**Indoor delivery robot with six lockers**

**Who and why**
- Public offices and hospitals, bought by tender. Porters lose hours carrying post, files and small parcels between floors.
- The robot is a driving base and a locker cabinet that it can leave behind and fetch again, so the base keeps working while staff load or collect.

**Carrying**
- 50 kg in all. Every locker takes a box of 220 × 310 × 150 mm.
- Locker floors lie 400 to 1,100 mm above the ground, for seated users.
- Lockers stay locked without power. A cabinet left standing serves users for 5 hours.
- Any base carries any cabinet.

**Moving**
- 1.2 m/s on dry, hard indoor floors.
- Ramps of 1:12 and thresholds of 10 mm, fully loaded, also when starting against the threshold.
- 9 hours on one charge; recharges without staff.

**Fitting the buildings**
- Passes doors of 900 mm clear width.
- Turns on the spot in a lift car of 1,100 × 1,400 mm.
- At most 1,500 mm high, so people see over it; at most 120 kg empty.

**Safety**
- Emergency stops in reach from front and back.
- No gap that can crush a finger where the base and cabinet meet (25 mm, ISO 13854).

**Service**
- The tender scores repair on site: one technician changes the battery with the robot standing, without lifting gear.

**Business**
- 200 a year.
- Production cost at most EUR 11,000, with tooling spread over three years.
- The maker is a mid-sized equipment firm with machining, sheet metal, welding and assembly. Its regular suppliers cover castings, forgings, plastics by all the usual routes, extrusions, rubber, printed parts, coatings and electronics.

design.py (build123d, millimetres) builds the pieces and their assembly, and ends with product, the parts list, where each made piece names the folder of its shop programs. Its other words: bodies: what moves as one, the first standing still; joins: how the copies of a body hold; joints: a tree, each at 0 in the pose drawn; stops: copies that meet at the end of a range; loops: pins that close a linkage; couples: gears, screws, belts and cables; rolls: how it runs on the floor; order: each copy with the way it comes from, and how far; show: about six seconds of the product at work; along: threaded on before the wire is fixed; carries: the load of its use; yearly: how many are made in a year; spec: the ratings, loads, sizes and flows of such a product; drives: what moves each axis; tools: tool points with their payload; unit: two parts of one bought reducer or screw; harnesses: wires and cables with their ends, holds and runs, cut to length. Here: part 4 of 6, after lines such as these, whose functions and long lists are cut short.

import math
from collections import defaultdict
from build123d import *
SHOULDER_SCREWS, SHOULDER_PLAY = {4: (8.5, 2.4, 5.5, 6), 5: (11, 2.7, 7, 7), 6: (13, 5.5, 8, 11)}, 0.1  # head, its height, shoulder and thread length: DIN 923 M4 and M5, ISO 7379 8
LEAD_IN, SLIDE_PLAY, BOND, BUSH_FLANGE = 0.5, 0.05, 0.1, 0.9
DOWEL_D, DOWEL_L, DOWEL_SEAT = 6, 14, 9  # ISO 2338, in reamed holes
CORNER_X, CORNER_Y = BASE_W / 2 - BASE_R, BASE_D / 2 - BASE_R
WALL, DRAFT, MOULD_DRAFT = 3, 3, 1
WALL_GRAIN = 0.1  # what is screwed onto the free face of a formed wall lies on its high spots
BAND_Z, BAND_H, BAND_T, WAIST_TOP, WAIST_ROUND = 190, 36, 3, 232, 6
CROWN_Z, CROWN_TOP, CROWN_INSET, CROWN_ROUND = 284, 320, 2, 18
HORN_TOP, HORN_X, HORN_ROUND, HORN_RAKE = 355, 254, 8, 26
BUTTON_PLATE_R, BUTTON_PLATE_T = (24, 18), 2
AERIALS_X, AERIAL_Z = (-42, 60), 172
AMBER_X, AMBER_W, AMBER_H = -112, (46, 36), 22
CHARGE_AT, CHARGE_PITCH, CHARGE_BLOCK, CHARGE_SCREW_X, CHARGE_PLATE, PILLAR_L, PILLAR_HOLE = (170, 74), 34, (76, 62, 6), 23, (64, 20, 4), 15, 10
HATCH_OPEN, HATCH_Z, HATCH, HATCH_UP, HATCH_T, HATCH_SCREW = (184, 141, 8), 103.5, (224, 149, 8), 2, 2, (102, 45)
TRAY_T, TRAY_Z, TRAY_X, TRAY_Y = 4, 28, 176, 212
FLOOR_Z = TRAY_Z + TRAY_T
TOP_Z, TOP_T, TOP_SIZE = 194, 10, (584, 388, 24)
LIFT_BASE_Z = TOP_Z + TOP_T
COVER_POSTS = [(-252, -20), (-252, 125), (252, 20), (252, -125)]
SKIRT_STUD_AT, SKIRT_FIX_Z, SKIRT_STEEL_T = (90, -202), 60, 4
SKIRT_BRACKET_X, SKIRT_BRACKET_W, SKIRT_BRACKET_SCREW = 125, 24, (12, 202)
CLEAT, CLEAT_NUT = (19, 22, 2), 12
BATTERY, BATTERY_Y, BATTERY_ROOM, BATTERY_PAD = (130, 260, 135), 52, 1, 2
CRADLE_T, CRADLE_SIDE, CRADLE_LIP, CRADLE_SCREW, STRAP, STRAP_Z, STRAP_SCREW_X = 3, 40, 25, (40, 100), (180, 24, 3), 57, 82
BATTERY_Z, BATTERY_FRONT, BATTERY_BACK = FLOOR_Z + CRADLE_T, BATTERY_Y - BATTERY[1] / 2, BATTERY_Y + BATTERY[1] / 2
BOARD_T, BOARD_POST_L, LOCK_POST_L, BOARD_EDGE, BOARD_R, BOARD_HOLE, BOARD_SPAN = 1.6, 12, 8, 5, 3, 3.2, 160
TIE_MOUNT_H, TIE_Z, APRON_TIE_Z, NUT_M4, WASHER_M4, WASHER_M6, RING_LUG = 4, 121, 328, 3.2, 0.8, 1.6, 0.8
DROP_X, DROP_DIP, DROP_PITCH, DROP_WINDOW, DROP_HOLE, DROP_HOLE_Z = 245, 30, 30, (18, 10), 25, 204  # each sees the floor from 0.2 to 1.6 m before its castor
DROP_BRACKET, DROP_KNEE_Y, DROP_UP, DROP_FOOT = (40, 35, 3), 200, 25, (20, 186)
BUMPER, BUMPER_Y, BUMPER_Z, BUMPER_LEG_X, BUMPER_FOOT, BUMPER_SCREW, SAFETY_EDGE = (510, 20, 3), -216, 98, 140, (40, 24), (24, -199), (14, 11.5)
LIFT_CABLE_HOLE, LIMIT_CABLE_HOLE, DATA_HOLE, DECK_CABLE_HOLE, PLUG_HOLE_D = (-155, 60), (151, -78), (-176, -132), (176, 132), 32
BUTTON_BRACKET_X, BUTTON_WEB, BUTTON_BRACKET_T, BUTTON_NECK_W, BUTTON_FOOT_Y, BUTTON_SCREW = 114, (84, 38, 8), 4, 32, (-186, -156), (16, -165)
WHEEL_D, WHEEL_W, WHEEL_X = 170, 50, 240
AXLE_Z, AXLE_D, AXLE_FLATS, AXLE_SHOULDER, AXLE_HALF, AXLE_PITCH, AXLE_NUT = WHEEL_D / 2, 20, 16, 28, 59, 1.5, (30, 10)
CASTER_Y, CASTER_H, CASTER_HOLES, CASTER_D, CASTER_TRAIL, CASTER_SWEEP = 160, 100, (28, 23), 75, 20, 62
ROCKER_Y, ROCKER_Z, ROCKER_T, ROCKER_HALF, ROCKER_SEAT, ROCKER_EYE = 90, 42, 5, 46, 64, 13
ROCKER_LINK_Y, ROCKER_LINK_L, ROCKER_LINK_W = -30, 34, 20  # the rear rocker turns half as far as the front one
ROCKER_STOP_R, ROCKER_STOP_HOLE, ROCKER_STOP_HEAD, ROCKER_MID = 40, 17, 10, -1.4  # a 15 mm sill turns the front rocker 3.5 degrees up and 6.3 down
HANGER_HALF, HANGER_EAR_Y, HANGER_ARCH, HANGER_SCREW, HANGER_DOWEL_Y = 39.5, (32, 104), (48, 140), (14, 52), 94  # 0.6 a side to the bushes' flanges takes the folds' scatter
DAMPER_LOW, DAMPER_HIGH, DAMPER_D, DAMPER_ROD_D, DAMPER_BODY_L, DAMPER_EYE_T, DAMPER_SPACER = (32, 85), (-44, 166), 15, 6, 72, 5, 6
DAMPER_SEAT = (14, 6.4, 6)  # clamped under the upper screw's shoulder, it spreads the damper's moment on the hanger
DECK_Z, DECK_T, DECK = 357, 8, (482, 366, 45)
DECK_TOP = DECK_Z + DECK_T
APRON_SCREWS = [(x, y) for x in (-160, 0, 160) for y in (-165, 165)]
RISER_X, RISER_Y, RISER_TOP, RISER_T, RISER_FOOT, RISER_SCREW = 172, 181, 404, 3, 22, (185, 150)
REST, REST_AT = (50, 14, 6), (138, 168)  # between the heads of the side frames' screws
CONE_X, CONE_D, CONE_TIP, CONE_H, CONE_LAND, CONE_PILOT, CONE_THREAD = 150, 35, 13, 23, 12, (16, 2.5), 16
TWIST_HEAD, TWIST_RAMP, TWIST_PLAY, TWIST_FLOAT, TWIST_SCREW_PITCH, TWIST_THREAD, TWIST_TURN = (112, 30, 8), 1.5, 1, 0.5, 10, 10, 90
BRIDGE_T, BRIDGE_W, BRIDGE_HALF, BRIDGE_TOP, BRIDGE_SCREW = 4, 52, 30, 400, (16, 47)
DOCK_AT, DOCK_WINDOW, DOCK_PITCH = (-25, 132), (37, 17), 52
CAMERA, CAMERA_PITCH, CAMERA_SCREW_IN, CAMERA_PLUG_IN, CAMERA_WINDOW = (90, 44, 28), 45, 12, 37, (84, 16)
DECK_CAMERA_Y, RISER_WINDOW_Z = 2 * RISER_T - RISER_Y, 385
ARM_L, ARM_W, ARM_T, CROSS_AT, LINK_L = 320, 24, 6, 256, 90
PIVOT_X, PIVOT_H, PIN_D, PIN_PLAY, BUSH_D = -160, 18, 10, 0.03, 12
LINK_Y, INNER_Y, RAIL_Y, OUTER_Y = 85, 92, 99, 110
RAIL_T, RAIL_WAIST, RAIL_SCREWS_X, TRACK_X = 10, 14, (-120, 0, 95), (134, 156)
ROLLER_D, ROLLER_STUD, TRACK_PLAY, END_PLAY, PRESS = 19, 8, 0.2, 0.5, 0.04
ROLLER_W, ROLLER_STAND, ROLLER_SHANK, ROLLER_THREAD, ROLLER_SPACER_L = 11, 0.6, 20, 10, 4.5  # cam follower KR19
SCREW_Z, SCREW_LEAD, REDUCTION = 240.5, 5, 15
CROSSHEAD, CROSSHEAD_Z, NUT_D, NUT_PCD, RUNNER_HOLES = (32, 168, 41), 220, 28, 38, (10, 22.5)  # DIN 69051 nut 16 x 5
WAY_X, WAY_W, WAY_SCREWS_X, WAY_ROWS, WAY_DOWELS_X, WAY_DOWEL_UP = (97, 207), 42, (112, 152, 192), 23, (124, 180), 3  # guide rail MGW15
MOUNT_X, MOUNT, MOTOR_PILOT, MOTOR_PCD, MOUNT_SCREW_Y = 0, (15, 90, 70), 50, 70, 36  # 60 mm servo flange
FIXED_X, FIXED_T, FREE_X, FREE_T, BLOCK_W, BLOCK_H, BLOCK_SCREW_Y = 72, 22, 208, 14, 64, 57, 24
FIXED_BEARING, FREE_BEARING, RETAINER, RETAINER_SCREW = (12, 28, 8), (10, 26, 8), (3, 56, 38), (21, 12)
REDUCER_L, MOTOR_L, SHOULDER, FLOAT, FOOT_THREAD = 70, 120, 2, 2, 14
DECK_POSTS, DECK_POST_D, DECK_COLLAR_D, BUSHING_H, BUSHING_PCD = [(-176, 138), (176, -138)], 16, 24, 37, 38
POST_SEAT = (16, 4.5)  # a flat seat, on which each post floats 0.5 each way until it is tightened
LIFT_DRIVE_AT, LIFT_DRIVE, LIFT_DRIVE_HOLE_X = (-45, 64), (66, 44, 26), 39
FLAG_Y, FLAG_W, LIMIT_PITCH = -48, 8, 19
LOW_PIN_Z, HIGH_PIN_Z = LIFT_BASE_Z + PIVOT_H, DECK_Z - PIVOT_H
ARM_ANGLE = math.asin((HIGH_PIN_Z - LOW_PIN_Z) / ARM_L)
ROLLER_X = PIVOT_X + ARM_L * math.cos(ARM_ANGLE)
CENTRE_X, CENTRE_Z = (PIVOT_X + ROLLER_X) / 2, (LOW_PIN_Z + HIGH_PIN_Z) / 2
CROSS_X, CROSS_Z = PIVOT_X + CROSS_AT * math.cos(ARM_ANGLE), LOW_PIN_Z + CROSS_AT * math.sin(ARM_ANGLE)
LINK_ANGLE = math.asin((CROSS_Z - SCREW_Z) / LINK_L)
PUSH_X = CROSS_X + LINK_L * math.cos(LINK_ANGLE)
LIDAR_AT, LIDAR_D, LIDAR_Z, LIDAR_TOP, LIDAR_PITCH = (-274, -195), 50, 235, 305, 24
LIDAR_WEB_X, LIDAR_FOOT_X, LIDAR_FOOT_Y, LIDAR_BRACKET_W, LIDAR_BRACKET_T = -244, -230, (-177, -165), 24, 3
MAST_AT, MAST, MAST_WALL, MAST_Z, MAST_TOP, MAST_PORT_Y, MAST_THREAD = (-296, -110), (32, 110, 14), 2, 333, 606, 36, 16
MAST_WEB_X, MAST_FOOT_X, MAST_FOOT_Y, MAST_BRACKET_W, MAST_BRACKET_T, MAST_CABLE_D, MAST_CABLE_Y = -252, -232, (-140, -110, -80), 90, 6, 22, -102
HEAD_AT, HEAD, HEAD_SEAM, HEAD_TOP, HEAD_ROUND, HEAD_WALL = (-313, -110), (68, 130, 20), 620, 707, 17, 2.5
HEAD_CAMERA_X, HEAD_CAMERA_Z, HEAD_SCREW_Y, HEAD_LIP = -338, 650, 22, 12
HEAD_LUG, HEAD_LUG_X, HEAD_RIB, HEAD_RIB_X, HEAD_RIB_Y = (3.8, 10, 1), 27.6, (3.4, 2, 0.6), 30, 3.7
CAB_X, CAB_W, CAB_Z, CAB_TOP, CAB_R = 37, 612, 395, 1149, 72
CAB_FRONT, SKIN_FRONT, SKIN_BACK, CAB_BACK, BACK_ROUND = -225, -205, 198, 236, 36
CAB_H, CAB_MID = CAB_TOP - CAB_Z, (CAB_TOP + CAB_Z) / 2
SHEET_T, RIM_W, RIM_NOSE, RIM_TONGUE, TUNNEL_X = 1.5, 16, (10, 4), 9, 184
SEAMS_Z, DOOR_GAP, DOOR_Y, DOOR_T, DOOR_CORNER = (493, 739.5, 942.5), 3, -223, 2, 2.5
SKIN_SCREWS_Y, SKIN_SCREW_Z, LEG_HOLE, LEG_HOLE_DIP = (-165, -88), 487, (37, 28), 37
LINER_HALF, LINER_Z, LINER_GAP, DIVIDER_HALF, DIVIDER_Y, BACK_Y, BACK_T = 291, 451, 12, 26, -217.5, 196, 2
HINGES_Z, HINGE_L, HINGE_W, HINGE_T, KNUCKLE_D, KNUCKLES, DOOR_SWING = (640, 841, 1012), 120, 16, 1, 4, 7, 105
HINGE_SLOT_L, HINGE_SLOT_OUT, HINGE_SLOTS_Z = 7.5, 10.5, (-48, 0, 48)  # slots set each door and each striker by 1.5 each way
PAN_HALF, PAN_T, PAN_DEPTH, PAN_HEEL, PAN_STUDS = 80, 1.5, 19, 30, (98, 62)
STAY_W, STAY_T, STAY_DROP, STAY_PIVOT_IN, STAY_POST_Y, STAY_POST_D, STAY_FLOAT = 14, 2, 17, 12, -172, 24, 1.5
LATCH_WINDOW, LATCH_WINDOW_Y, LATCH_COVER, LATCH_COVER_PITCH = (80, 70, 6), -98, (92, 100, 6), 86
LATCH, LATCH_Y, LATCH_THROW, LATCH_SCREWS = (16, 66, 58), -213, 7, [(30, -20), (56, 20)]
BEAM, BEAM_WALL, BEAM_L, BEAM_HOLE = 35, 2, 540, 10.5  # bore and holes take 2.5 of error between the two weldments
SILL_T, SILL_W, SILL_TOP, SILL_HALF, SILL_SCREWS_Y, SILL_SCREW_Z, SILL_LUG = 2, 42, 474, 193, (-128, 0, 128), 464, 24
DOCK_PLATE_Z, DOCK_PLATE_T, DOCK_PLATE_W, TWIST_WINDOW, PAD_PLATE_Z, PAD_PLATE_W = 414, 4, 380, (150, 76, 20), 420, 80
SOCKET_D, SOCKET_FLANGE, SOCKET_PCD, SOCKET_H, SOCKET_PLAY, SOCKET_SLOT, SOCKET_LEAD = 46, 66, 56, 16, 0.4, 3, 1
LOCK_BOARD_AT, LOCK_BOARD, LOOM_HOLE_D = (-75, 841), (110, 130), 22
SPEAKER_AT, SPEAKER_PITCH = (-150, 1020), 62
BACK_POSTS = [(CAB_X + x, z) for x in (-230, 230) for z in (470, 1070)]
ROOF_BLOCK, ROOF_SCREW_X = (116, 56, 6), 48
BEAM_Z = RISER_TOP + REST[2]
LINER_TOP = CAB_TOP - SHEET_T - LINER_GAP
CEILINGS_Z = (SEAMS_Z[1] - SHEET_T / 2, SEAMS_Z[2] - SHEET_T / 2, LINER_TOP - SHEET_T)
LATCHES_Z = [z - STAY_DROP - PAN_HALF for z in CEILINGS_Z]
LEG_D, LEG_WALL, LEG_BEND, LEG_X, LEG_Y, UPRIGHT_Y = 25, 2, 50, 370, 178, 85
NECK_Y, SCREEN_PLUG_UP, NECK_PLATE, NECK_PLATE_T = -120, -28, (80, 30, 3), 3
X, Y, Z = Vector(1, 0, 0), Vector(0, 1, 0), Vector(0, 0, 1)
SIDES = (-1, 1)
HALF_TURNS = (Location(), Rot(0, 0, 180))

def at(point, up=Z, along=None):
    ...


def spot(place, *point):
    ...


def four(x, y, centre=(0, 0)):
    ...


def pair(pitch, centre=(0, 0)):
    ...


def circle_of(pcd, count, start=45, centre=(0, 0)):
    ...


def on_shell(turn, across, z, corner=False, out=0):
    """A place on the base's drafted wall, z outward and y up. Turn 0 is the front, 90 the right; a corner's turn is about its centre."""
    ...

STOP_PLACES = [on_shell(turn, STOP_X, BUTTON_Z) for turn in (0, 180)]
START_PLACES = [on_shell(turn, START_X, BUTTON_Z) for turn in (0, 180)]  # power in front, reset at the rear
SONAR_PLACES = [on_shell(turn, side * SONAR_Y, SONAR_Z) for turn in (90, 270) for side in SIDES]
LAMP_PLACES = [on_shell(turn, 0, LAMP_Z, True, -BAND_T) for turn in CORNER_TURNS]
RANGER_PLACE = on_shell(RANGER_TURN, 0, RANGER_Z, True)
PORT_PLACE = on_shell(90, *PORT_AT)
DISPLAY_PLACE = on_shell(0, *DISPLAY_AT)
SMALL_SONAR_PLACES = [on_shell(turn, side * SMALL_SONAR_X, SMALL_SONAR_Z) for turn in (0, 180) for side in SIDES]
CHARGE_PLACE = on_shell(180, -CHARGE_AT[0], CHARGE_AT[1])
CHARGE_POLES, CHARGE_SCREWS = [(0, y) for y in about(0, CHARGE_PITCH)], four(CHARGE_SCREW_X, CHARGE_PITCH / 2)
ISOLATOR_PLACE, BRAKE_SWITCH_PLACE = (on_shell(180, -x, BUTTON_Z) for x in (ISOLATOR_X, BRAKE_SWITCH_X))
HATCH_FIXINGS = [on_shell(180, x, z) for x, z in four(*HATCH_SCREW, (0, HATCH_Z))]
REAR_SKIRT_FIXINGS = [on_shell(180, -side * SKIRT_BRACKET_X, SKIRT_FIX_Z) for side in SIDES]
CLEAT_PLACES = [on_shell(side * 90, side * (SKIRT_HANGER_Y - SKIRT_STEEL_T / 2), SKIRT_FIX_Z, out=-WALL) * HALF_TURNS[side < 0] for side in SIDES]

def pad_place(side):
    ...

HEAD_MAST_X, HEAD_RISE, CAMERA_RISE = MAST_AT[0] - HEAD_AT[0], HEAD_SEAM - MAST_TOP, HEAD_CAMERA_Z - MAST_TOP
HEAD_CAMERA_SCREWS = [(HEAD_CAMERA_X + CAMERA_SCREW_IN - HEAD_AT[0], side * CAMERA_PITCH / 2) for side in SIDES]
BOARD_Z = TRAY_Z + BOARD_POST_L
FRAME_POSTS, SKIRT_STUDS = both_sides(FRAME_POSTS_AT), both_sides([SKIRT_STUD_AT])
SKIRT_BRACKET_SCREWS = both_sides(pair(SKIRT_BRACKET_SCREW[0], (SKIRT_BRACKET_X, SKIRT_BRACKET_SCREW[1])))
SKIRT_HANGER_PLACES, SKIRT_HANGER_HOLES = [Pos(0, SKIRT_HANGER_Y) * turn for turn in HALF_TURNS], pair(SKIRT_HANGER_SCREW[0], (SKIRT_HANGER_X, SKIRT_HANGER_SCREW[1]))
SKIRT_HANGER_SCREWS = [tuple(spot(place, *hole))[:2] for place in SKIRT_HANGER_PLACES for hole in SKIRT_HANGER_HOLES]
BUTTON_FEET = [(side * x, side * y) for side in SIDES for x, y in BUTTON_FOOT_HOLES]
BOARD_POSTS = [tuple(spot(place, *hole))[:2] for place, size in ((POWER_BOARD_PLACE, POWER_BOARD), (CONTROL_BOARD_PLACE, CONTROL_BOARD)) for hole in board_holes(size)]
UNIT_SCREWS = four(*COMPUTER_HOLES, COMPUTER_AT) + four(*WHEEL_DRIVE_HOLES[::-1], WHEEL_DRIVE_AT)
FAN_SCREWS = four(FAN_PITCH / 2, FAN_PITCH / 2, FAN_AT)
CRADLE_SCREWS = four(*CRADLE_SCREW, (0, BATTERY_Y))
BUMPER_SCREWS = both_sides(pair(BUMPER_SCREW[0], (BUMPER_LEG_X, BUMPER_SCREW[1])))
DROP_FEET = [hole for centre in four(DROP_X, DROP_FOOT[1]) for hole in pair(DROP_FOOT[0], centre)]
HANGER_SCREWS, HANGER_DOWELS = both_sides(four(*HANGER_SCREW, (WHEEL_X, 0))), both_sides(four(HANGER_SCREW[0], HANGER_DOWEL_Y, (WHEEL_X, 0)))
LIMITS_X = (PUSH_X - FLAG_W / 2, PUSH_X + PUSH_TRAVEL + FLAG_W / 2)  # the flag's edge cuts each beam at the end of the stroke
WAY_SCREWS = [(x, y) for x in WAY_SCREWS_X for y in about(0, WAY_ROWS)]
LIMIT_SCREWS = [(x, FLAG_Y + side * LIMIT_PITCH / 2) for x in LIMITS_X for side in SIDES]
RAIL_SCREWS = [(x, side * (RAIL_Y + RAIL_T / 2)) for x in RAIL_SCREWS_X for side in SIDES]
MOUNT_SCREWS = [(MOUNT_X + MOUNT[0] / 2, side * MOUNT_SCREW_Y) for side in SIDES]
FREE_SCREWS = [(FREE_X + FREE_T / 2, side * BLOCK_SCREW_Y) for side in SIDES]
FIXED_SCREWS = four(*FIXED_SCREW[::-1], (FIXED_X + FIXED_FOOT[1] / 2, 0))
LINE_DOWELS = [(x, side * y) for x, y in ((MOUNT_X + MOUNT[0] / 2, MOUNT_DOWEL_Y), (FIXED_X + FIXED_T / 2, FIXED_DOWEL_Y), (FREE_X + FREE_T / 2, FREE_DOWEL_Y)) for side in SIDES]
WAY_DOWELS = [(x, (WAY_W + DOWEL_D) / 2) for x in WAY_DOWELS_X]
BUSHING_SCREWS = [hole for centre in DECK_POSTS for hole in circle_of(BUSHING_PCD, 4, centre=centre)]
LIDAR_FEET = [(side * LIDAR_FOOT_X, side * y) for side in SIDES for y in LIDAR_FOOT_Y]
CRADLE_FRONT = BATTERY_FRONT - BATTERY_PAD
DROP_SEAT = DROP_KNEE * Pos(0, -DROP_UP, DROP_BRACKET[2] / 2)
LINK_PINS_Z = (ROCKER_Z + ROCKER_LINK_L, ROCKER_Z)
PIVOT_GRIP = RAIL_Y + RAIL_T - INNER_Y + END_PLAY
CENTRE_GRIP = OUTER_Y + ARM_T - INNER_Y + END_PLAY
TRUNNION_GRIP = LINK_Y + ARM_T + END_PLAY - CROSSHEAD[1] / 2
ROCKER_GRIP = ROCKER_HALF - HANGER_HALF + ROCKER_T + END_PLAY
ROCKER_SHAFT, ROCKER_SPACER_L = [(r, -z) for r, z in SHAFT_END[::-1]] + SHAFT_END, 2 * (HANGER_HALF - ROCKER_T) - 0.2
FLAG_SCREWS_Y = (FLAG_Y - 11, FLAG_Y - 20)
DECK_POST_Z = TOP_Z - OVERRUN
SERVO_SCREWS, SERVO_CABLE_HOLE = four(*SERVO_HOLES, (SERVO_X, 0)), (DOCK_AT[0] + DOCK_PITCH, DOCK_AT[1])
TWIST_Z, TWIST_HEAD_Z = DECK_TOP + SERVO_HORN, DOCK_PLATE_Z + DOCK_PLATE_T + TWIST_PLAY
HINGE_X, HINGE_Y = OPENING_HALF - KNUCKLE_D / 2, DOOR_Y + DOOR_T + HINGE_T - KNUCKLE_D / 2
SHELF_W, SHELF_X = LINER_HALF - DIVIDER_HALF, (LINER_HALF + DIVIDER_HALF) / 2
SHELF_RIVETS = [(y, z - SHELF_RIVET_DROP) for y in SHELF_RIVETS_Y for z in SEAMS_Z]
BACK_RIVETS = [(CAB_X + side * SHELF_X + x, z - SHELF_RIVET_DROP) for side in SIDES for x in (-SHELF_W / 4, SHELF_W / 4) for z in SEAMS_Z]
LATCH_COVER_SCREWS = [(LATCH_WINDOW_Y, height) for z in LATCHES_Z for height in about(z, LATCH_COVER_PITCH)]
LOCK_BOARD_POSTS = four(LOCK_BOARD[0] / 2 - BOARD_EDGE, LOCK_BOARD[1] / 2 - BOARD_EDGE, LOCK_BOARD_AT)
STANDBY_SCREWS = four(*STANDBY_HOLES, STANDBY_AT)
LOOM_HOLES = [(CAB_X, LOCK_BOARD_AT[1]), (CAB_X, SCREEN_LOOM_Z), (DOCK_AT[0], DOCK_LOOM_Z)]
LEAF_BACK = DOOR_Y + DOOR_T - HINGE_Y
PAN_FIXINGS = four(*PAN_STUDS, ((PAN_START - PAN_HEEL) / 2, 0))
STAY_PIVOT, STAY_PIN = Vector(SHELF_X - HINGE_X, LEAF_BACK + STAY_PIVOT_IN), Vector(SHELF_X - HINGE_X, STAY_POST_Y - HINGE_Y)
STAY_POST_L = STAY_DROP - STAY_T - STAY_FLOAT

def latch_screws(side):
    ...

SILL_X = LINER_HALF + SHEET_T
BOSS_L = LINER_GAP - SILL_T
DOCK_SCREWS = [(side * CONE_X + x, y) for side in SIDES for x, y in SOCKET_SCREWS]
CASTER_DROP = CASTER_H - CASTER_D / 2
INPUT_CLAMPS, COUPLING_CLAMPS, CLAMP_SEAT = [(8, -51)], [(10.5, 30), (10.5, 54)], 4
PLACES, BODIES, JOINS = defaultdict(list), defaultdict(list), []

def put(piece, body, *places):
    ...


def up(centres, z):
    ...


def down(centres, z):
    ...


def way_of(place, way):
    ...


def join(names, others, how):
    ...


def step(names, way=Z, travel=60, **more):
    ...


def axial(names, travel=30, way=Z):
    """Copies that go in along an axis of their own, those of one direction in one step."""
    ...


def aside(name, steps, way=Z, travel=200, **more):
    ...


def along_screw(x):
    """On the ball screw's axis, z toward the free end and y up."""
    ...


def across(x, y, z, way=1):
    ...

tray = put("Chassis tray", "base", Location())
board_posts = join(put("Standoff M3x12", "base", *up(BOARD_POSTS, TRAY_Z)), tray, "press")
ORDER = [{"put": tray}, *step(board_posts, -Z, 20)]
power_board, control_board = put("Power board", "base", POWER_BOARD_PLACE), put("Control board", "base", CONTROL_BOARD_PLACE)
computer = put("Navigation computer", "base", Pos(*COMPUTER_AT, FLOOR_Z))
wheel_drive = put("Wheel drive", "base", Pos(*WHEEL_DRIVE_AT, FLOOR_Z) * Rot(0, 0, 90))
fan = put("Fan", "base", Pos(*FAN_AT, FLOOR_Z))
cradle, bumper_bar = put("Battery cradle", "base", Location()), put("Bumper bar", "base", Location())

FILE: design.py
strap_fixings = lambda y, way: [across(side * STRAP_SCREW_X, y, STRAP_Z, way) for side in SIDES]
cradle_nuts = join(put("Clinch nut M4", "base", *strap_fixings(BATTERY_BACK - CRADLE_T, -1)), cradle, "press")
battery_pad = join(put("Battery pad", "base", across(0, CRADLE_FRONT, BATTERY_Z + BATTERY[2] / 2)), cradle, "glue")
safety_edge = join(put("Safety edge", "base", across(0, BUMPER_Y, BUMPER_Z, -1)), bumper_bar, "glue")
ORDER += aside("battery cradle", step(cradle) + axial(cradle_nuts + battery_pad)) + axial(put("Sunk screw M4x8", "base", *up(CRADLE_SCREWS, BATTERY_Z)))
ORDER += aside("bumper", step(bumper_bar) + axial(safety_edge)) + step(power_board + control_board + computer + wheel_drive + fan, Z, 180)
ORDER += axial(put("Screw M3x6", "base", *up(BOARD_POSTS, BOARD_Z + BOARD_T)) + put("Screw M3x16", "base", *up(FAN_SCREWS, FLOOR_Z + 10))
               + put("Screw M4x8", "base", *up(UNIT_SCREWS, FLOOR_Z + 2), *up(BUMPER_SCREWS, FLOOR_Z + BUMPER[2])))
ORDER += step(put("Skirt bracket", "base", *up(pair(2 * SKIRT_BRACKET_X), 0)))
ORDER += axial(put("Screw M4x8", "base", *up(SKIRT_BRACKET_SCREWS, FLOOR_Z + SKIRT_STEEL_T)) + put("Shoulder screw M5x3", "base", *down(SKIRT_STUDS, TRAY_Z)))
frame_posts = put("Frame post", "base", *up(FRAME_POSTS, FLOOR_Z))
ORDER += step(frame_posts) + axial(put("Screw M8x16", "base", *down(FRAME_POSTS, TRAY_Z)))

# Lift, built on the top plate
top_plate = put("Top plate", "base", Location())
rail_y = RAIL_Y + RAIL_T / 2
low_rails = put("Lift rail", "base", *[across(0, side * rail_y, LIFT_BASE_Z, -1) for side in SIDES])
high_rails = put("Lift rail", "deck", *[across(0, side * rail_y, DECK_Z) for side in SIDES])
guide = put("Guide rail", "base", Pos(0, 0, LIFT_BASE_Z)) + put("Guide runner", "crosshead", Pos(PUSH_X, 0, LIFT_BASE_Z))
limit_switches = put("Limit switch", "base", *up([(x, FLAG_Y) for x in LIMITS_X], LIFT_BASE_Z))
lift_drive = put("Lift drive", "base", Pos(*LIFT_DRIVE_AT, LIFT_BASE_Z))
bushings = put("Linear bushing", "base", *up(DECK_POSTS, LIFT_BASE_Z))
plate_grommets = put("Plate grommet", "base", *up([LIFT_CABLE_HOLE, LIMIT_CABLE_HOLE], TOP_Z)) + put("Wide grommet", "base", *up([DATA_HOLE, DECK_CABLE_HOLE], TOP_Z))
plate_dowels = put("Dowel 6x14", "base", *up(LINE_DOWELS, LIFT_BASE_Z - DOWEL_L / 2), *up(WAY_DOWELS, LIFT_BASE_Z + WAY_DOWEL_UP - DOWEL_L), *up(HANGER_DOWELS, TOP_Z - ROCKER_T))
way_screws = put("Cap screw M4x12", "base", *up(WAY_SCREWS, LIFT_BASE_Z + 5))
LIFT = step(top_plate) + axial(join(plate_dowels, top_plate, "press"))
LIFT += step(guide) + step(way_screws[4:]) + step(way_screws[:4], aside={guide[1]: [58, 0, 0]}) + step(limit_switches + plate_grommets)
LIFT += axial(put("Screw M3x8", "base", *up(LIMIT_SCREWS, LIFT_BASE_Z + 3)))

crosshead = put("Crosshead", "crosshead", along_screw(PUSH_X))
trunnions = join(put("Trunnion", "crosshead", *[across(PUSH_X, side * CROSSHEAD[1] / 2, SCREW_Z, side) for side in SIDES]), crosshead, "press")
flag = put("Limit flag", "crosshead", Pos(PUSH_X, 0, CROSSHEAD_Z))
flag_screws = put("Screw M3x6", "crosshead", *down([(PUSH_X, y) for y in FLAG_SCREWS_Y], CROSSHEAD_Z - 1))
ball_screw, ball_nut = put("Ball screw", "screw", along_screw(0)), put("Ball nut", "crosshead", along_screw(PUSH_X))
nut_screws = put("Cap screw M5x20", "crosshead", *[along_screw(PUSH_X + CROSSHEAD[0] / 2 + 10) * Pos(*p) for p in circle_of(NUT_PCD, 4)])
fixed_block, free_block = put("Fixed bearing block", "base", along_screw(FIXED_X)), put("Free bearing block", "base", along_screw(FREE_X))
# Inner rings on the screw's k5 journals and bought bushes in H7 seats are tight by their tolerances, and drawn at the nominal size
thrust = [put("Thrust bearing outer ring", "base", along_screw(x)) + join(put("Thrust bearing inner ring", "screw", along_screw(x)), ball_screw, "press") for x in (FIXED_X, FIXED_X + FIXED_BEARING[2])]
free_bearing = put("Free bearing outer ring", "base", along_screw(FREE_X)) + join(put("Free bearing inner ring", "screw", along_screw(FREE_X)), ball_screw, "press")
retainer = put("Bearing retainer", "base", along_screw(FIXED_X - RETAINER[0]))
backward = Rot(0, 180, 0)
retainer_screws = put("Cap screw M4x12", "base", *[along_screw(FIXED_X - RETAINER[0]) * Pos(*p) * backward for p in four(*RETAINER_SCREW)])
mount = put("Motor mount", "base", along_screw(MOUNT_X))
reducer = put("Reducer case", "base", along_screw(MOUNT_X)) + put("Reducer input", "lift rotor", along_screw(MOUNT_X)) + put("Reducer output", "screw", along_screw(MOUNT_X))
lift_motor = put("Lift motor", "base", along_screw(MOUNT_X - REDUCER_L)) + join(put("Lift motor rotor", "lift rotor", along_screw(MOUNT_X - REDUCER_L)), reducer[1:2], "clamp")
coupling = join(put("Coupling", "screw", along_screw(MOUNT_X)), ball_screw + reducer[2:], "clamp")
clamp_screws = lambda body, screws: axial(put("Cap screw M3x10", body, *up([(MOUNT_X + z, x) for x, z in screws], SCREW_Z + CLAMP_SEAT)), 40)
GEAR_MOTOR = (step(reducer) + step(lift_motor, -X) + clamp_screws("lift rotor", INPUT_CLAMPS)
              + axial(put("Cap screw M5x20", "base", *[along_screw(MOUNT_X - REDUCER_L - 8) * Pos(*p) * backward for p in circle_of(MOTOR_PCD, 4)])) + step(mount, X)
              + axial(put("Cap screw M5x25", "base", *[along_screw(MOUNT_X + MOUNT[0]) * Pos(*p) for p in circle_of(MOTOR_PCD, 4)])))
LIFT += aside("drive line", step(ball_screw + ball_nut)
              + aside("crosshead", step(crosshead) + axial(trunnions) + step(flag, -Z) + axial(flag_screws), -X, 130) + axial(nut_screws)
              + aside("fixed end", step(fixed_block) + step(thrust[1], -X) + step(thrust[0], -X) + step(retainer, -X) + axial(retainer_screws), -X, 80)
              + axial(put("Lock nut M12", "screw", along_screw(FIXED_X) * backward), 40) + step(coupling, -X) + step(free_bearing, X) + step(free_block, X)
              + aside("gear motor", GEAR_MOTOR, -X, 60))
LIFT += axial(put("Cap screw M8x25", "base", *down(FIXED_SCREWS, TOP_Z)) + put("Cap screw M6x20", "base", *down(FREE_SCREWS + MOUNT_SCREWS, TOP_Z)))
LIFT += axial(put("Cap screw M4x45", "crosshead", *up(four(*RUNNER_HOLES, (PUSH_X, 0)), CROSSHEAD_Z + CROSSHEAD[2])), 60) + clamp_screws("screw", COUPLING_CLAMPS)
LIFT += step(lift_drive) + axial(put("Screw M4x8", "base", *up(pair(2 * LIFT_DRIVE_HOLE_X, LIFT_DRIVE_AT), LIFT_BASE_Z + 2)))

cross_shaft = put("Cross shaft", "inner arms", across(CROSS_X, 0, CROSS_Z))
SCISSORS = step(cross_shaft)
for side, low_rail, high_rail in zip(SIDES, low_rails, high_rails):
    out, tilt = Y * side, math.degrees(ARM_ANGLE)
    pivot = lambda x, y, z, way=1: across(x, side * y, z, side * way)
    inner = put("Scissor arm", "inner arms", across(PIVOT_X, side * (INNER_Y + ARM_T / 2), LOW_PIN_Z, -1) * Rot(0, 0, tilt))
    outer = put("Scissor arm", "outer arms", across(PIVOT_X, side * (OUTER_Y + ARM_T / 2), HIGH_PIN_Z, -1) * Rot(0, 0, -tilt))
    rod = put("Push rod", "push rods", across(PUSH_X, side * (LINK_Y + ARM_T / 2), SCREW_Z, -1) * Rot(0, 0, 180 - math.degrees(LINK_ANGLE)))
    inner_bushes = join(put("Pivot bush", "inner arms", pivot(PIVOT_X, INNER_Y + ARM_T, LOW_PIN_Z), pivot(CENTRE_X, INNER_Y + ARM_T, CENTRE_Z)), inner, "press")
    outer_bushes = join(put("Pivot bush", "outer arms", pivot(PIVOT_X, OUTER_Y, HIGH_PIN_Z, -1), pivot(CENTRE_X, OUTER_Y, CENTRE_Z, -1)), outer, "press")
    rod_bushes = join(put("Pivot bush", "push rods", pivot(PUSH_X, LINK_Y, SCREW_Z, -1), pivot(CROSS_X, LINK_Y, CROSS_Z, -1)), rod, "press")
    arms = {}
    for body, arm, bushes, face, z, way in (("inner arms", inner, inner_bushes, INNER_Y + ARM_T, HIGH_PIN_Z, 1), ("outer arms", outer, outer_bushes, OUTER_Y, LOW_PIN_Z, -1)):
        seat = pivot(ROLLER_X, face, z, way)
        roller = put("Track roller stud", body, seat) + put("Track roller ring", f"roller {len(PLACES['Track roller stud'])}", seat * Pos(0, 0, ROLLER_STAND))
        behind = seat * Pos(0, 0, -ARM_T) * backward
        arms[body] = step(arm) + axial(bushes) + axial(roller) + axial(put("Roller spacer", body, behind)) + axial(put("Lock nut M8", body, behind * Pos(0, 0, ROLLER_SPACER_L)))
    frame = arms["inner arms"] + step([low_rail, high_rail] + put("Centre spacer", "inner arms", pivot(CENTRE_X, RAIL_Y, CENTRE_Z)), out)
    frame += aside(f"outer arm {side}", arms["outer arms"], out, 60)
    frame += axial(put("Pivot pin", "base", pivot(PIVOT_X, RAIL_Y + RAIL_T, LOW_PIN_Z, -1)) + put("Pivot pin", "deck", pivot(PIVOT_X, RAIL_Y, HIGH_PIN_Z))
                   + put("Centre pin", "inner arms", pivot(CENTRE_X, INNER_Y, CENTRE_Z)), 40, -Z)
    frame += axial(put("Clip 8", "base", pivot(PIVOT_X, RAIL_Y + RAIL_T - PIVOT_GRIP, LOW_PIN_Z, -1)) + put("Clip 8", "deck", pivot(PIVOT_X, RAIL_Y + PIVOT_GRIP, HIGH_PIN_Z))
                   + put("Clip 8", "inner arms", pivot(CENTRE_X, INNER_Y + CENTRE_GRIP, CENTRE_Z)), 20, -X)
    SCISSORS += aside(f"push rod {side}", step(rod) + axial(rod_bushes), out, 40) + aside(f"scissor frame {side}", frame, out, 25)
    SCISSORS += axial(put("Lock nut M8", "inner arms", pivot(CROSS_X, INNER_Y + ARM_T, CROSS_Z))) + axial(put("Clip 8", "crosshead", pivot(PUSH_X, CROSSHEAD[1] / 2 + TRUNNION_GRIP, SCREW_Z)), 20, -X)
LIFT += SCISSORS + axial(put("Cap screw M6x20", "base", *down(RAIL_SCREWS, TOP_Z)))

deck, apron = put("Deck", "deck", Pos(0, 0, DECK_Z)), put("Deck apron", "deck", Location())
deck_posts = put("Deck post", "deck", *up(DECK_POSTS, DECK_POST_Z))
stop_washers = put("Stop washer", "deck", *down(DECK_POSTS, DECK_POST_Z))
LIFT += step(bushings) + axial(put("Cap screw M4x12", "base", *up(BUSHING_SCREWS, LIFT_BASE_Z + 6)), 160)
LIFT += step(deck_posts, Z, 80) + axial(stop_washers) + axial(put("Screw M8x16", "deck", *down(DECK_POSTS, DECK_POST_Z - 2)))
drop_sensors = []
for place in [turn * Pos(side * DROP_X, 0) for turn in HALF_TURNS for side in SIDES]:
    drop_sensors += put("Drop sensor", "base", place * DROP_SEAT)
    screws = put("Screw M3x6", "base", *[place * DROP_SEAT * p for p in up(pair(DROP_PITCH), 2)])
    LIFT += aside(drop_sensors[-1].lower(), step(put("Drop bracket", "base", place)) + axial(drop_sensors[-1:]) + axial(screws), -Z, 60)
LIFT += step(put("Skirt hanger", "base", *SKIRT_HANGER_PLACES), -Z)
LIFT += axial(put("Screw M4x10", "base", *down(DROP_FEET, TOP_Z - DROP_BRACKET[2])) + put("Cap screw M4x12", "base", *down(SKIRT_HANGER_SCREWS, TOP_Z - SKIRT_STEEL_T)))
ORDER += aside("lift", LIFT) + axial(put("Screw M8x20", "base", *up(FRAME_POSTS, LIFT_BASE_Z)))

# Wheel units, built on the bench and bolted under the top plate
WHEEL_SIDES = {"left": -1, "right": 1}
SUSPENSION, CASTERS = {}, []
for name, side in WHEEL_SIDES.items():
    x = side * WHEEL_X
    cheeks = lambda half, y, z, way=1: [at((x + s * half, y, z), X * (s * way), Z) for s in SIDES]
    front, back, links, hub = f"{name} front rocker", f"{name} rear rocker", f"{name} links", at((x, 0, AXLE_Z), X * side, Y * side)
    rockers, pivots, link_pins = [], [], []
    for end, body, way, link_z in zip(("Front", "Rear"), (front, back), SIDES, LINK_PINS_Z):
        n, seat, shaft = len(CASTERS) + 1, Pos(x, way * CASTER_Y, CASTER_H), at((x, way * ROCKER_Y, ROCKER_Z), X * side)
        arm, bolts = put(f"{end} rocker", body, Pos(x, 0) * HALF_TURNS[way < 0]), four(*CASTER_HOLES, (x, way * CASTER_Y))
        pressed = put("Rocker bush", body, *cheeks(ROCKER_HALF - ROCKER_T, way * ROCKER_Y, ROCKER_Z, -1), *cheeks(ROCKER_HALF - ROCKER_T, ROCKER_LINK_Y, link_z, -1))
        pressed += put("Clinch nut M6", body, *up(bolts, CASTER_H + ROCKER_T))
        axle = seat * at((0, CASTER_TRAIL, -CASTER_DROP), X)
        CASTERS.append((f"caster {n}", body, seat, axle))
        caster = put("Caster plate", body, seat) + put("Caster fork", f"caster {n} fork", seat) + put("Caster wheel", f"caster {n} wheel", axle)
        rockers.append(step(arm) + axial(join(pressed, arm, "press"), 20) + step(caster, -Z) + axial(put("Screw M6x12", body, *down(bolts, CASTER_H - 3))))
        pivots.append(step(put("Rocker spacer", "base", shaft * Pos(0, 0, -ROCKER_SPACER_L / 2)), -Z, 30) + axial(put("Rocker shaft", "base", shaft), 110)
                      + axial(put("Clip 8", "base", *cheeks(ROCKER_HALF + END_PLAY, way * ROCKER_Y, ROCKER_Z)), 15, -X))
        link_pins += axial(put("Rocker pin", links, *cheeks(ROCKER_HALF + END_PLAY / 2, ROCKER_LINK_Y, link_z, -1)), 30, -Z)
        link_pins += axial(put("Clip 8", links, *cheeks(ROCKER_HALF + END_PLAY / 2 - ROCKER_GRIP, ROCKER_LINK_Y, link_z, -1)), 15, -X)
    motor = put("Hub motor stator", front, hub) + put("Hub motor wheel", f"{name} wheel", hub)
    unit = rockers[0] + step(motor, -Z, 180) + axial(put("Axle nut", front, *cheeks(ROCKER_HALF, 0, AXLE_Z))) + aside(back, rockers[1], -Z, 120)
    unit += step(put("Rocker link", links, *cheeks(HANGER_HALF, ROCKER_LINK_Y, sum(LINK_PINS_Z) / 2, -1)), -Z, 80) + link_pins
    for place in (Pos(x, 0) * turn for turn in HALF_TURNS):
        hanger = put("Rocker hanger", "base", place)
        nuts = put("Clinch nut M6", "base", *[place * p for p in down(four(*HANGER_SCREW)[2:], TOP_Z - ROCKER_T)])
        unit += aside(hanger[0].lower(), step(hanger) + axial(join(nuts, hanger, "press")), Z, 160)
    stops = put("Cap screw M6x8", "base", *cheeks(HANGER_HALF, -ROCKER_Y, ROCKER_Z + ROCKER_STOP_R))
    outside = lambda half, point: at((x + side * half, *point), X * side, Vector(0, *DAMPER_LOW) - Vector(0, *DAMPER_HIGH))
    damper = outside(ROCKER_HALF + 1.5 * DAMPER_SPACER, DAMPER_HIGH)
    on_seat = outside(HANGER_HALF + DAMPER_SEAT[2], DAMPER_HIGH)
    unit += pivots[0] + pivots[1] + axial(stops) + axial(put("Damper seat", "base", outside(HANGER_HALF, DAMPER_HIGH)))
    unit += axial(put("Damper spacer", "base", on_seat) + put("Damper spacer", front, outside(ROCKER_HALF, DAMPER_LOW)))
    unit += axial(put("Damper body", f"{name} damper", damper) + put("Damper rod", f"{name} damper rod", damper))
    unit += axial(put("Shoulder screw M6x12", "base", on_seat) + put("Shoulder screw M6x12", front, outside(ROCKER_HALF, DAMPER_LOW)), 40)
    SUSPENSION[name] = dict(rocker=BODIES[front][0], stop=stops[0], motor=motor, damper=damper)
    ORDER += aside(f"{name} wheel unit", unit, -Z, 220)
ORDER += axial(put("Screw M6x20", "base", *up(HANGER_SCREWS, LIFT_BASE_Z)))

# Waist shell with its buttons, sensors and lights, wired and tested on the bench
waist = put("Waist shell", "base", Location())
inside = Pos(0, 0, -WALL) * Rot(180, 0, 0)
band_place = lambda turn: on_shell(turn, 0, BAND_Z + BAND_H / 2, out=BOND - BAND_T)
long_bands, short_bands = put("Long band", "base", band_place(0), band_place(180)), put("Short band", "base", band_place(90), band_place(270))
lenses = put("Lamp lens", "base", *[Pos(x, y, BAND_Z + 0.5) * Rot(0, 0, math.degrees(math.atan2(y / CORNER_Y, x / CORNER_X))) for x, y in four(CORNER_X, CORNER_Y)])
reflector = join(put("Docking reflector", "base", band_place(0) * Pos(AMBER_X, (BAND_H - 1 - AMBER_H) / 2, BAND_T)), long_bands[:1], "glue")
lamps = join(put("Corner lamp", "base", *LAMP_PLACES), waist, "glue")
ranger = join(put("Corner ranger", "base", RANGER_PLACE), waist, "glue")
status_display = join(put("Status display", "base", DISPLAY_PLACE), waist, "glue")
service_port = join(put("Service port", "base", PORT_PLACE), waist, "glue")
sonar_bezels, sonars = join(put("Sonar bezel", "base", *SONAR_PLACES), waist, "glue"), put("Sonar", "base", *SONAR_PLACES)
JOINS += [[sonar, bezel, "glue"] for sonar, bezel in zip(sonars, sonar_bezels)]
on_plate = Pos(0, 0, BUTTON_PLATE_T)
stop_buttons, start_buttons = put("Stop button", "base", *[p * on_plate for p in STOP_PLACES]), put("Start button", "base", *[p * on_plate for p in START_PLACES])
isolator, brake_switch = put("Isolator", "base", ISOLATOR_PLACE), put("Brake release switch", "base", BRAKE_SWITCH_PLACE)
button_brackets, on_bracket = put("Button bracket", "base", *HALF_TURNS), inside * Pos(0, 0, BUTTON_BRACKET_T)
panel_nuts = put("Panel nut M22", "base", *[p * on_bracket for p in STOP_PLACES], ISOLATOR_PLACE * inside, BRAKE_SWITCH_PLACE * inside)
panel_nuts += put("Panel nut M19", "base", *[p * on_bracket for p in START_PLACES])
small_sonars = join(put("Small sonar", "base", *SMALL_SONAR_PLACES), waist, "glue")
aerials = join(put("Aerial", "base", *[on_shell(0, x, AERIAL_Z) * inside for x in AERIALS_X]), waist, "glue")
hatch_nuts = put("Nut plate M4", "base", *[p * inside for p in HATCH_FIXINGS])
light_bands, led_strips = join(put("Light band", "base", *HALF_TURNS), waist, "glue"), join(put("LED strip", "base", *HALF_TURNS), waist, "glue")
ORDER += axial(put("Spacer M4x25", "base", *up(COVER_POSTS, LIFT_BASE_Z)))
ORDER += aside("waist", step(waist) + axial(join(long_bands + short_bands, waist, "glue")) + axial(join(lenses, waist, "glue"), way=X) + axial(reflector) + axial(lamps, way=-Z)
               + axial(ranger + status_display + service_port + sonar_bezels + put("Button plate", "base", *STOP_PLACES)) + axial(button_brackets, way=Y)
               + axial(sonars + small_sonars + stop_buttons + start_buttons + isolator + brake_switch, 60) + axial(panel_nuts + aerials + join(hatch_nuts[1::2], waist, "glue"), 50)
               + step(led_strips), Z, 300)
ORDER += axial(put("Spacer M4x85", "base", *up(COVER_POSTS, WAIST_TOP)) + put("Screw M5x12", "base", *up(BUTTON_FEET, LIFT_BASE_Z + BUTTON_BRACKET_T)))

# Lidars, mast, deck and crown
lidars = put("Lidar", "base", *[turn * Pos(*LIDAR_AT, LIDAR_TOP) for turn in HALF_TURNS])
for lidar, turn in zip(lidars, HALF_TURNS):
    screws = put("Screw M3x6", "base", *[turn * p for p in up(pair(LIDAR_PITCH, LIDAR_AT), LIDAR_TOP + LIDAR_BRACKET_T)])
    ORDER += aside(lidar.lower(), step(put("Lidar bracket", "base", turn)) + step([lidar], -Z) + axial(screws))
mast_bracket, mast = put("Mast bracket", "base", Location()), put("Mast", "base", Pos(*MAST_AT, MAST_Z))
mast_ports = [(MAST_AT[0], MAST_AT[1] + side * MAST_PORT_Y) for side in SIDES]
ORDER += aside("mast", step(mast_bracket) + step(mast) + axial(put("Cap screw M5x20", "base", *down(mast_ports, MAST_Z - MAST_BRACKET_T))))
on_mast_foot = lambda rise: up([(MAST_FOOT_X, y) for y in MAST_FOOT_Y], LIFT_BASE_Z + MAST_BRACKET_T + rise)
ORDER += axial(put("Screw M4x8", "base", *up(LIDAR_FEET, LIFT_BASE_Z + LIDAR_BRACKET_T)) + put("Washer M6", "base", *on_mast_foot(0))) + axial(put("Screw M6x16", "base", *on_mast_foot(WASHER_M6)))
ORDER += aside("deck", step(deck) + step(apron, -Z) + axial(put("Screw M4x10", "deck", *down(APRON_SCREWS, DECK_Z - WALL))))
# The posts' screws are tightened last, with the deck run down, so that the bushings place the posts
ORDER += axial(put("Cap screw M6x20", "deck", *up(RAIL_SCREWS, DECK_TOP))) + axial(put("Screw M8x16", "deck", *up(DECK_POSTS, DECK_TOP - POST_SEAT[1])))
riser, cones = put("Deck riser", "deck", Location()), put("Locating cone", "deck", *up(pair(2 * CONE_X), RISER_TOP))
rest_pads = join(put("Rest pad", "deck", *up(four(*REST_AT), RISER_TOP)), riser, "glue")
deck_camera = put("Depth camera", "deck", Pos(0, DECK_CAMERA_Y, RISER_TOP - RISER_T - CAMERA[2]))
dock_pins = put("Dock pins", "deck", Pos(*DOCK_AT, RISER_TOP))
riser_screws = put("Screw M3x6", "deck", *up(pair(CAMERA_PITCH, (0, DECK_CAMERA_Y + CAMERA_SCREW_IN)), RISER_TOP), *up(pair(DOCK_PITCH, DOCK_AT), RISER_TOP + 2))
riser_nuts = join(put("Clinch nut M3", "deck", *down(pair(DOCK_PITCH, DOCK_AT), RISER_TOP - RISER_T)), riser, "press")
LOCKED = Rot(0, 0, TWIST_TURN)
servo = put("Twist servo", "deck", Pos(0, 0, DECK_TOP)) + put("Twist servo output", "twist lock", Pos(0, 0, DECK_TOP) * LOCKED)
twist_shaft, bridge = put("Twist shaft", "twist lock", Pos(0, 0, TWIST_Z) * LOCKED), put("Twist bridge", "deck", Location())
ORDER += step(servo) + axial(put("Screw M3x8", "deck", *up(SERVO_SCREWS, DECK_TOP + 2))) + step(twist_shaft)
ORDER += aside("twist bridge", step(bridge) + axial(join(put("Twist bush", "deck", *down([(0, 0)], BRIDGE_TOP - BRIDGE_T)), bridge, "press")))
ORDER += axial(put("Screw M6x12", "deck", *up(four(*BRIDGE_SCREW), DECK_TOP + BRIDGE_T)))
under_cones = lambda drop: down(pair(2 * CONE_X), RISER_TOP - RISER_T - drop)
ORDER += aside("riser", step(riser) + axial(riser_nuts) + step(cones + rest_pads + dock_pins) + step(deck_camera + put("Stop washer", "deck", *under_cones(0)), -Z)
               + axial(riser_screws + put("Screw M8x16", "deck", *under_cones(2))))
ORDER += axial(put("Screw M5x10", "deck", *up(four(*RISER_SCREW), DECK_TOP + RISER_T)))
twist_head = put("Twist head", "twist lock", Pos(0, 0, TWIST_HEAD_Z) * LOCKED)
ORDER += step(twist_head) + axial(put("Sunk screw M4x16", "twist lock", *[LOCKED * p for p in up(pair(TWIST_SCREW_PITCH), TWIST_HEAD_Z + TWIST_HEAD[2])]))
# The light bands close the lift bay only now, when its cables are tied
ORDER += [{"put": [band], "path": [[0, 0, WALL + 0.5], [side * 60, 0, 0], [0, -side * 60, 0]]} for band, side in zip(light_bands, (1, -1))]
crown = put("Crown", "base", Location())
ORDER += step(crown, Z, 350) + axial(put("Screw M4x10", "base", *up(COVER_POSTS, CROWN_TOP)))
ORDER += step(join(put("Mast collar", "base", Pos(*MAST_AT, HORN_TOP)), crown, "glue"), Z, 280)
head = Pos(*HEAD_AT, MAST_TOP)
mast_camera = put("Depth camera", "base", Pos(HEAD_CAMERA_X, HEAD_AT[1], HEAD_CAMERA_Z) * Rot(0, 0, -90))
head_base = put("Head base", "base", head)
hood_fixings = lambda x: [at((HEAD_AT[0] + x, HEAD_AT[1] + side * HEAD_SCREW_Y, HEAD_SEAM + HEAD_LIP / 2), X) for side in SIDES]
hood_inserts = join(put("Insert M3", "base", *hood_fixings(HEAD_LUG_X + 2)), head_base, "press")  # knurled and set hot
ORDER += aside("head base", step(head_base) + axial(hood_inserts)) + axial(put("Screw M5x16", "base", *up(mast_ports, MAST_TOP + WALL))) + step(mast_camera)
ORDER += axial(put("Screw M3x8", "base", *[head * p for p in down(HEAD_CAMERA_SCREWS, CAMERA_RISE - WALL)]), 60) + step(put("Head hood", "base", Pos(*HEAD_AT, HEAD_SEAM)), Z, 100)
ORDER += axial(put("Screw M3x8", "base", *hood_fixings(HEAD[0] / 2)))

# The skirt goes on last, so that every loom is plugged from the open sides; both its parts slide on and off while the robot stands on the floor
skirt, rear_skirt = put("Skirt", "base", Location()), put("Rear skirt", "base", Location())

pads = put("Right corner pad", "base", *[turn * pad_place(1) for turn in HALF_TURNS]) + put("Left corner pad", "base", *[turn * pad_place(-1) for turn in HALF_TURNS])
SKIRT = step(skirt) + axial(join(pads[::2], skirt, "glue"))
for place in CLEAT_PLACES:
    cleat = join(put("Skirt cleat", "base", place), skirt, "glue")
    nut = join(put("Clinch nut M4", "base", place * at((-CLEAT[2], 0, -CLEAT_NUT), -X)), cleat, "press")
    SKIRT += aside(cleat[0].lower(), step(cleat) + axial(nut), way_of(place, -Z), 30)
ORDER += aside("skirt", SKIRT, -Y, 400) + axial(put("Screw M4x10", "base", *[place * at((SKIRT_STEEL_T, 0, -CLEAT_NUT), X) for place in CLEAT_PLACES]))
CHARGE_SEAT = CHARGE_PLACE * Pos(0, 0, WALL_GRAIN)
on_block = lambda points, z: [CHARGE_SEAT * p for p in up(points, CHARGE_BLOCK[2] + z)]
under_block = lambda points, z: [CHARGE_SEAT * p for p in down(points, z)]
RING_SEAT = CHARGE_PLATE[2] + PILLAR_L
charge_block, charge_contacts = put("Charge block", "base", CHARGE_SEAT), put("Charge contact", "base", *on_block(CHARGE_POLES, 0))
contact_screws = put("Contact screw", "base", *on_block(CHARGE_POLES + CHARGE_SCREWS, CHARGE_PLATE[2]))
pillars = put("Contact pillar", "base", *under_block(CHARGE_POLES, CHARGE_BLOCK[2])) + put("Washer M4", "base", *under_block(CHARGE_SCREWS, -WALL_GRAIN - WALL))
charge_nuts = put("Nut M4", "base", *under_block(CHARGE_POLES, CHARGE_BLOCK[2] - PILLAR_L - RING_LUG), *under_block(CHARGE_SCREWS, -WALL_GRAIN - WALL - WASHER_M4))
ORDER += aside("rear skirt", step(rear_skirt) + axial(join(pads[1::2] + hatch_nuts[::2], rear_skirt, "glue")) + axial(charge_block) + axial(charge_contacts)
               + axial(contact_screws) + axial(pillars) + axial(charge_nuts), Y, 80)
ORDER += axial(put("Screw M4x8", "base", *REAR_SKIRT_FIXINGS))
battery, strap = put("Battery", "base", Pos(0, BATTERY_Y, BATTERY_Z)), put("Battery strap", "base", across(0, BATTERY_BACK, STRAP_Z))
ORDER += step(battery, Y, 330) + step(strap, Y) + axial(put("Screw M4x8", "base", *strap_fixings(BATTERY_BACK + STRAP[2], 1)))
ORDER += step(put("Battery hatch", "base", Location()), Y) + axial(put("Screw M4x10", "base", *[p * Pos(0, 0, WALL_GRAIN + HATCH_T) for p in HATCH_FIXINGS]))

# Cabinet: lockers, riveted together
middle = Pos(CAB_X, 0, 0)
MIRRORED = (Location(), Rot(0, 180, 0))
liner = put("Liner", "cabinet", middle)
liner_nuts = join(put("Clinch nut M4", "cabinet", *[at((CAB_X + side * LINER_HALF, y, SILL_SCREW_Z), X * -side) for side in SIDES for y in SILL_SCREWS_Y]), liner, "press")


def stay_post(ceiling, side, z):
    """A flush stud in a locker's ceiling, with the post for the door's stay screwed on."""
    place = at((CAB_X + side * SHELF_X, STAY_POST_Y, z), -Z)
    return axial(join(put("Clinch stud M4x8", "cabinet", place * Pos(0, 0, -SHEET_T)), ceiling, "press"), 15, -Z) + axial(put("Stay post", "cabinet", place), 15)


CABINET = step(liner) + axial(liner_nuts) + stay_post(liner, 1, CEILINGS_Z[2]) + stay_post(liner, -1, CEILINGS_Z[2]) + step(put("Roof block", "cabinet", Pos(CAB_X, NECK_Y, LINER_TOP)))
CABINET += axial(put("Screw M4x10", "cabinet", *down(pair(2 * ROOF_SCREW_X, (CAB_X, NECK_Y)), LINER_TOP - SHEET_T)))
dividers = put("Right divider", "cabinet", middle) + put("Left divider", "cabinet", middle)
cover_nuts = join(put("Clinch nut M4", "cabinet", *[at((CAB_X + DIVIDER_HALF - SHEET_T, y, z), -X) for y, z in LATCH_COVER_SCREWS]), dividers[:1], "press")
for side, flip, wall in zip((1, -1), MIRRORED, dividers):
    latches = axial(cover_nuts) if side > 0 else []
    for z in LATCHES_Z:
        seat, n = Pos(CAB_X, LATCH_Y, z) * flip, len(PLACES["Latch"]) + 1
        latches += step(put("Latch", "cabinet", seat) + put("Latch bolt", f"bolt {n}", seat), X * -side, 40)
    latch_fixings = put("Screw M4x8", "cabinet", *[at((CAB_X + side * DIVIDER_HALF, y, z), X * side) for y, z in latch_screws(side)])
    CABINET += aside(wall.lower(), step([wall]) + latches + axial(latch_fixings), Y, 450)
    shelves = put("Shelf", "cabinet", *[Pos(CAB_X + side * SHELF_X, 0, z) for z in SEAMS_Z])
    CABINET += step(shelves[:1], Y, 450)
    for shelf, z in zip(shelves[1:], CEILINGS_Z):
        CABINET += aside(shelf.lower(), step([shelf]) + stay_post([shelf], side, z), Y, 450)
    CABINET += axial(put("Rivet 3x3", "cabinet", *[at((CAB_X + side * x, y, z), X * side) for x in (LINER_HALF + SHEET_T, DIVIDER_HALF + SHEET_T) for y, z in SHELF_RIVETS]), 15)
CABINET += axial(put("Latch cover", "cabinet", *[at((CAB_X + DIVIDER_HALF, LATCH_WINDOW_Y, z), X, Y) for z in LATCHES_Z]))
CABINET += axial(put("Screw M4x6", "cabinet", *[at((CAB_X + DIVIDER_HALF + SHEET_T, y, z), X) for y, z in LATCH_COVER_SCREWS]))
door_seal = join(put("Door seal", "cabinet", across(CAB_X, DIVIDER_Y, 0, -1)), dividers, "glue")
CABINET += axial(door_seal)

# Cabinet: floor frame, MIG welded
beams = put("Floor beam", "cabinet", *[Pos(CAB_X, side * y, BEAM_Z + BEAM / 2) * HALF_TURNS[side > 0] for side in SIDES for y in (LEG_Y, UPRIGHT_Y)])
sills = join(put("Sill", "cabinet", *[middle * turn for turn in HALF_TURNS]), beams, "weld")
skin_fixings = [middle * turn * at((SILL_X + SILL_T, y, SKIN_SCREW_Z), X) for turn in HALF_TURNS for y in SKIN_SCREWS_Y]
bosses = put("Skin boss", "cabinet", *skin_fixings)
JOINS += [[name, sills[k // 2], "weld"] for k, name in enumerate(bosses)]
dock_plate = join(put("Dock plate", "cabinet", Pos(0, 0, DOCK_PLATE_Z)), beams[1::2], "weld")
contact_plate = join(put("Contact plate", "cabinet", Pos(0, 0, PAD_PLATE_Z)), beams[2:], "weld")
cone_sockets = put("Cone socket", "cabinet", Pos(-CONE_X, 0, BEAM_Z)) + put("Slotted socket", "cabinet", Pos(CONE_X, 0, BEAM_Z))
dock_pads = put("Dock pads", "cabinet", *down([DOCK_AT], PAD_PLATE_Z))
dock_screws = put("Cap screw M4x12", "cabinet", *up(DOCK_SCREWS, BEAM_Z + SOCKET_H))
dock_screws += put("Screw M3x6", "cabinet", *down(pair(DOCK_PITCH, DOCK_AT), PAD_PLATE_Z - 2))
CABINET += aside("floor frame", step(dock_plate) + step(beams[1:2], -Y) + step(beams[3:], Y) + step(contact_plate, Y) + step(beams[2:3], Y) + step(sills) + step(beams[:1], -Z)
                 + axial(bosses) + step(cone_sockets) + step(dock_pads, -Z) + axial(dock_screws), -Z, 150)
CABINET += axial(put("Screw M4x8", "cabinet", *[at((CAB_X + side * (SILL_X + SILL_T), y, SILL_SCREW_Z), X * side) for side in SIDES for y in SILL_SCREWS_Y]))

# Cabinet: the doors hang on the rim and are set to their gaps on the bench; every screw and nut stays in reach with the door open
rim = put("Front rim", "cabinet", Location())
FRONT, DOORS = step(rim), []
for side, flip in zip((1, -1), MIRRORED):
    for leaf_name, hinge_z, latch_z, ceiling in zip(("Bottom door", "Middle door", "Top door"), HINGES_Z, LATCHES_Z, CEILINGS_Z):
        n = len(DOORS) + 1
        body, (hinge, seat) = f"door {n}", (Pos(CAB_X + side * HINGE_X, HINGE_Y, z) * flip for z in (hinge_z, latch_z))
        on_hinge = lambda out: [hinge * across(-HINGE_SLOT_OUT, LEAF_BACK + out, z) for z in HINGE_SLOTS_Z]
        on_pan = lambda out: [seat * across(x, LEAF_BACK + out, z) for x, z in PAN_FIXINGS]
        pivot, pin = Pos(CAB_X + side * SHELF_X, HINGE_Y + STAY_PIVOT.Y, ceiling - STAY_DROP), at((CAB_X + side * SHELF_X, STAY_POST_Y, ceiling - STAY_POST_L), -Z)
        leaf, pan = put(leaf_name, body, Pos(CAB_X, DOOR_Y + DOOR_T / 2, 0) * HALF_TURNS[side < 0]), put("Door pan", body, seat)
        stay = put("Door stay", f"stay {n}", pivot * Pos(0, 0, SHOULDER_PLAY / 2))
        FRONT += step(put("Hinge fixed leaf", "cabinet", hinge) + put("Hinge moving leaf", body, hinge), X * -side, 30)
        FRONT += axial(put("Screw M4x8", "cabinet", *[hinge * at((KNUCKLE_D / 2 - HINGE_T, HINGE_SLOT_OUT, z), -X) for z in HINGE_SLOTS_Z]))
        FRONT += aside(f"leaf {n}", step(leaf) + axial(join(put("Weld stud M4x8", body, *on_hinge(0), *on_pan(0)), leaf, "weld")), -Y, 30)
        FRONT += aside(f"pan {n}", step(pan) + step(stay) + axial(put("Shoulder screw M4x2", body, pivot))
                       + axial(put("Flange nut M4", body, pivot * at((0, 0, -PAN_T), -Z))), Y, 40)
        FRONT += axial(put("Flange nut M4", body, *on_hinge(HINGE_T), *on_pan(PAN_T)))
        DOORS.append(dict(side=side, at=hinge.position, pivot=spot(pivot, 0, 0, STAY_T / 2), stay=stay[0], stop=put("Shoulder screw M4x5", "cabinet", pin)[0]))

# Cabinet: skin and front
skin = put("Cabinet skin", "cabinet", Location())
CABINET += step(skin, Y, 480) + axial(put("Screw M5x10", "cabinet", *[p * Pos(0, 0, BOSS_L + SHEET_T) for p in skin_fixings]))
join(rim, skin + liner, "glue")
CABINET += aside("front", FRONT, -Y, 260, aside={f"Latch bolt-{n}": [0, 0, leaf["side"] * LATCH_THROW] for n, leaf in enumerate(DOORS, 1)}) + axial([leaf["stop"] for leaf in DOORS], 20)
CABINET += step(join(put("Grey strip", "cabinet", Pos(CAB_X, DOOR_Y, 0)), ["Shelf-1", "Shelf-4"], "glue"), -Y)  # structural acrylic on the shelves' lips

# Cabinet: back wall, screen and back cover
rear = lambda x, y, z: at((x, y, z), Y, -X)
back_wall = put("Back wall", "cabinet", rear(CAB_X, BACK_Y, CAB_MID))
back_nuts = put("Clinch nut M4", "cabinet", *[across(x, BACK_Y, z, -1) for x, z in BACK_POSTS + STANDBY_SCREWS])
back_nuts += put("Clinch nut M3", "cabinet", *[across(x, BACK_Y, z, -1) for x, z in pair(SPEAKER_PITCH, SPEAKER_AT)])
lock_posts = put("Standoff M3x8", "cabinet", *[rear(x, BACK_Y, z) for x, z in LOCK_BOARD_POSTS])
grommets = put("Grommet", "cabinet", *[rear(x, BACK_Y, z) for x, z in LOOM_HOLES])
CABINET += aside("back wall", step(back_wall) + axial(join(back_nuts, back_wall, "press")) + step(join(lock_posts, back_wall, "press"), -Y, 20) + axial(grommets), Y, 60)
CABINET += axial(put("Rivet 3x3.5", "cabinet", *[rear(x, BACK_Y + BACK_T, z) for x, z in BACK_RIVETS]), 15)
LOCK_BOARD_PLACE = rear(LOCK_BOARD_AT[0], BACK_Y + LOCK_POST_L, LOCK_BOARD_AT[1])
lock_board, speaker = put("Lock board", "cabinet", LOCK_BOARD_PLACE), put("Speaker", "cabinet", rear(SPEAKER_AT[0], SKIN_BACK, SPEAKER_AT[1]))
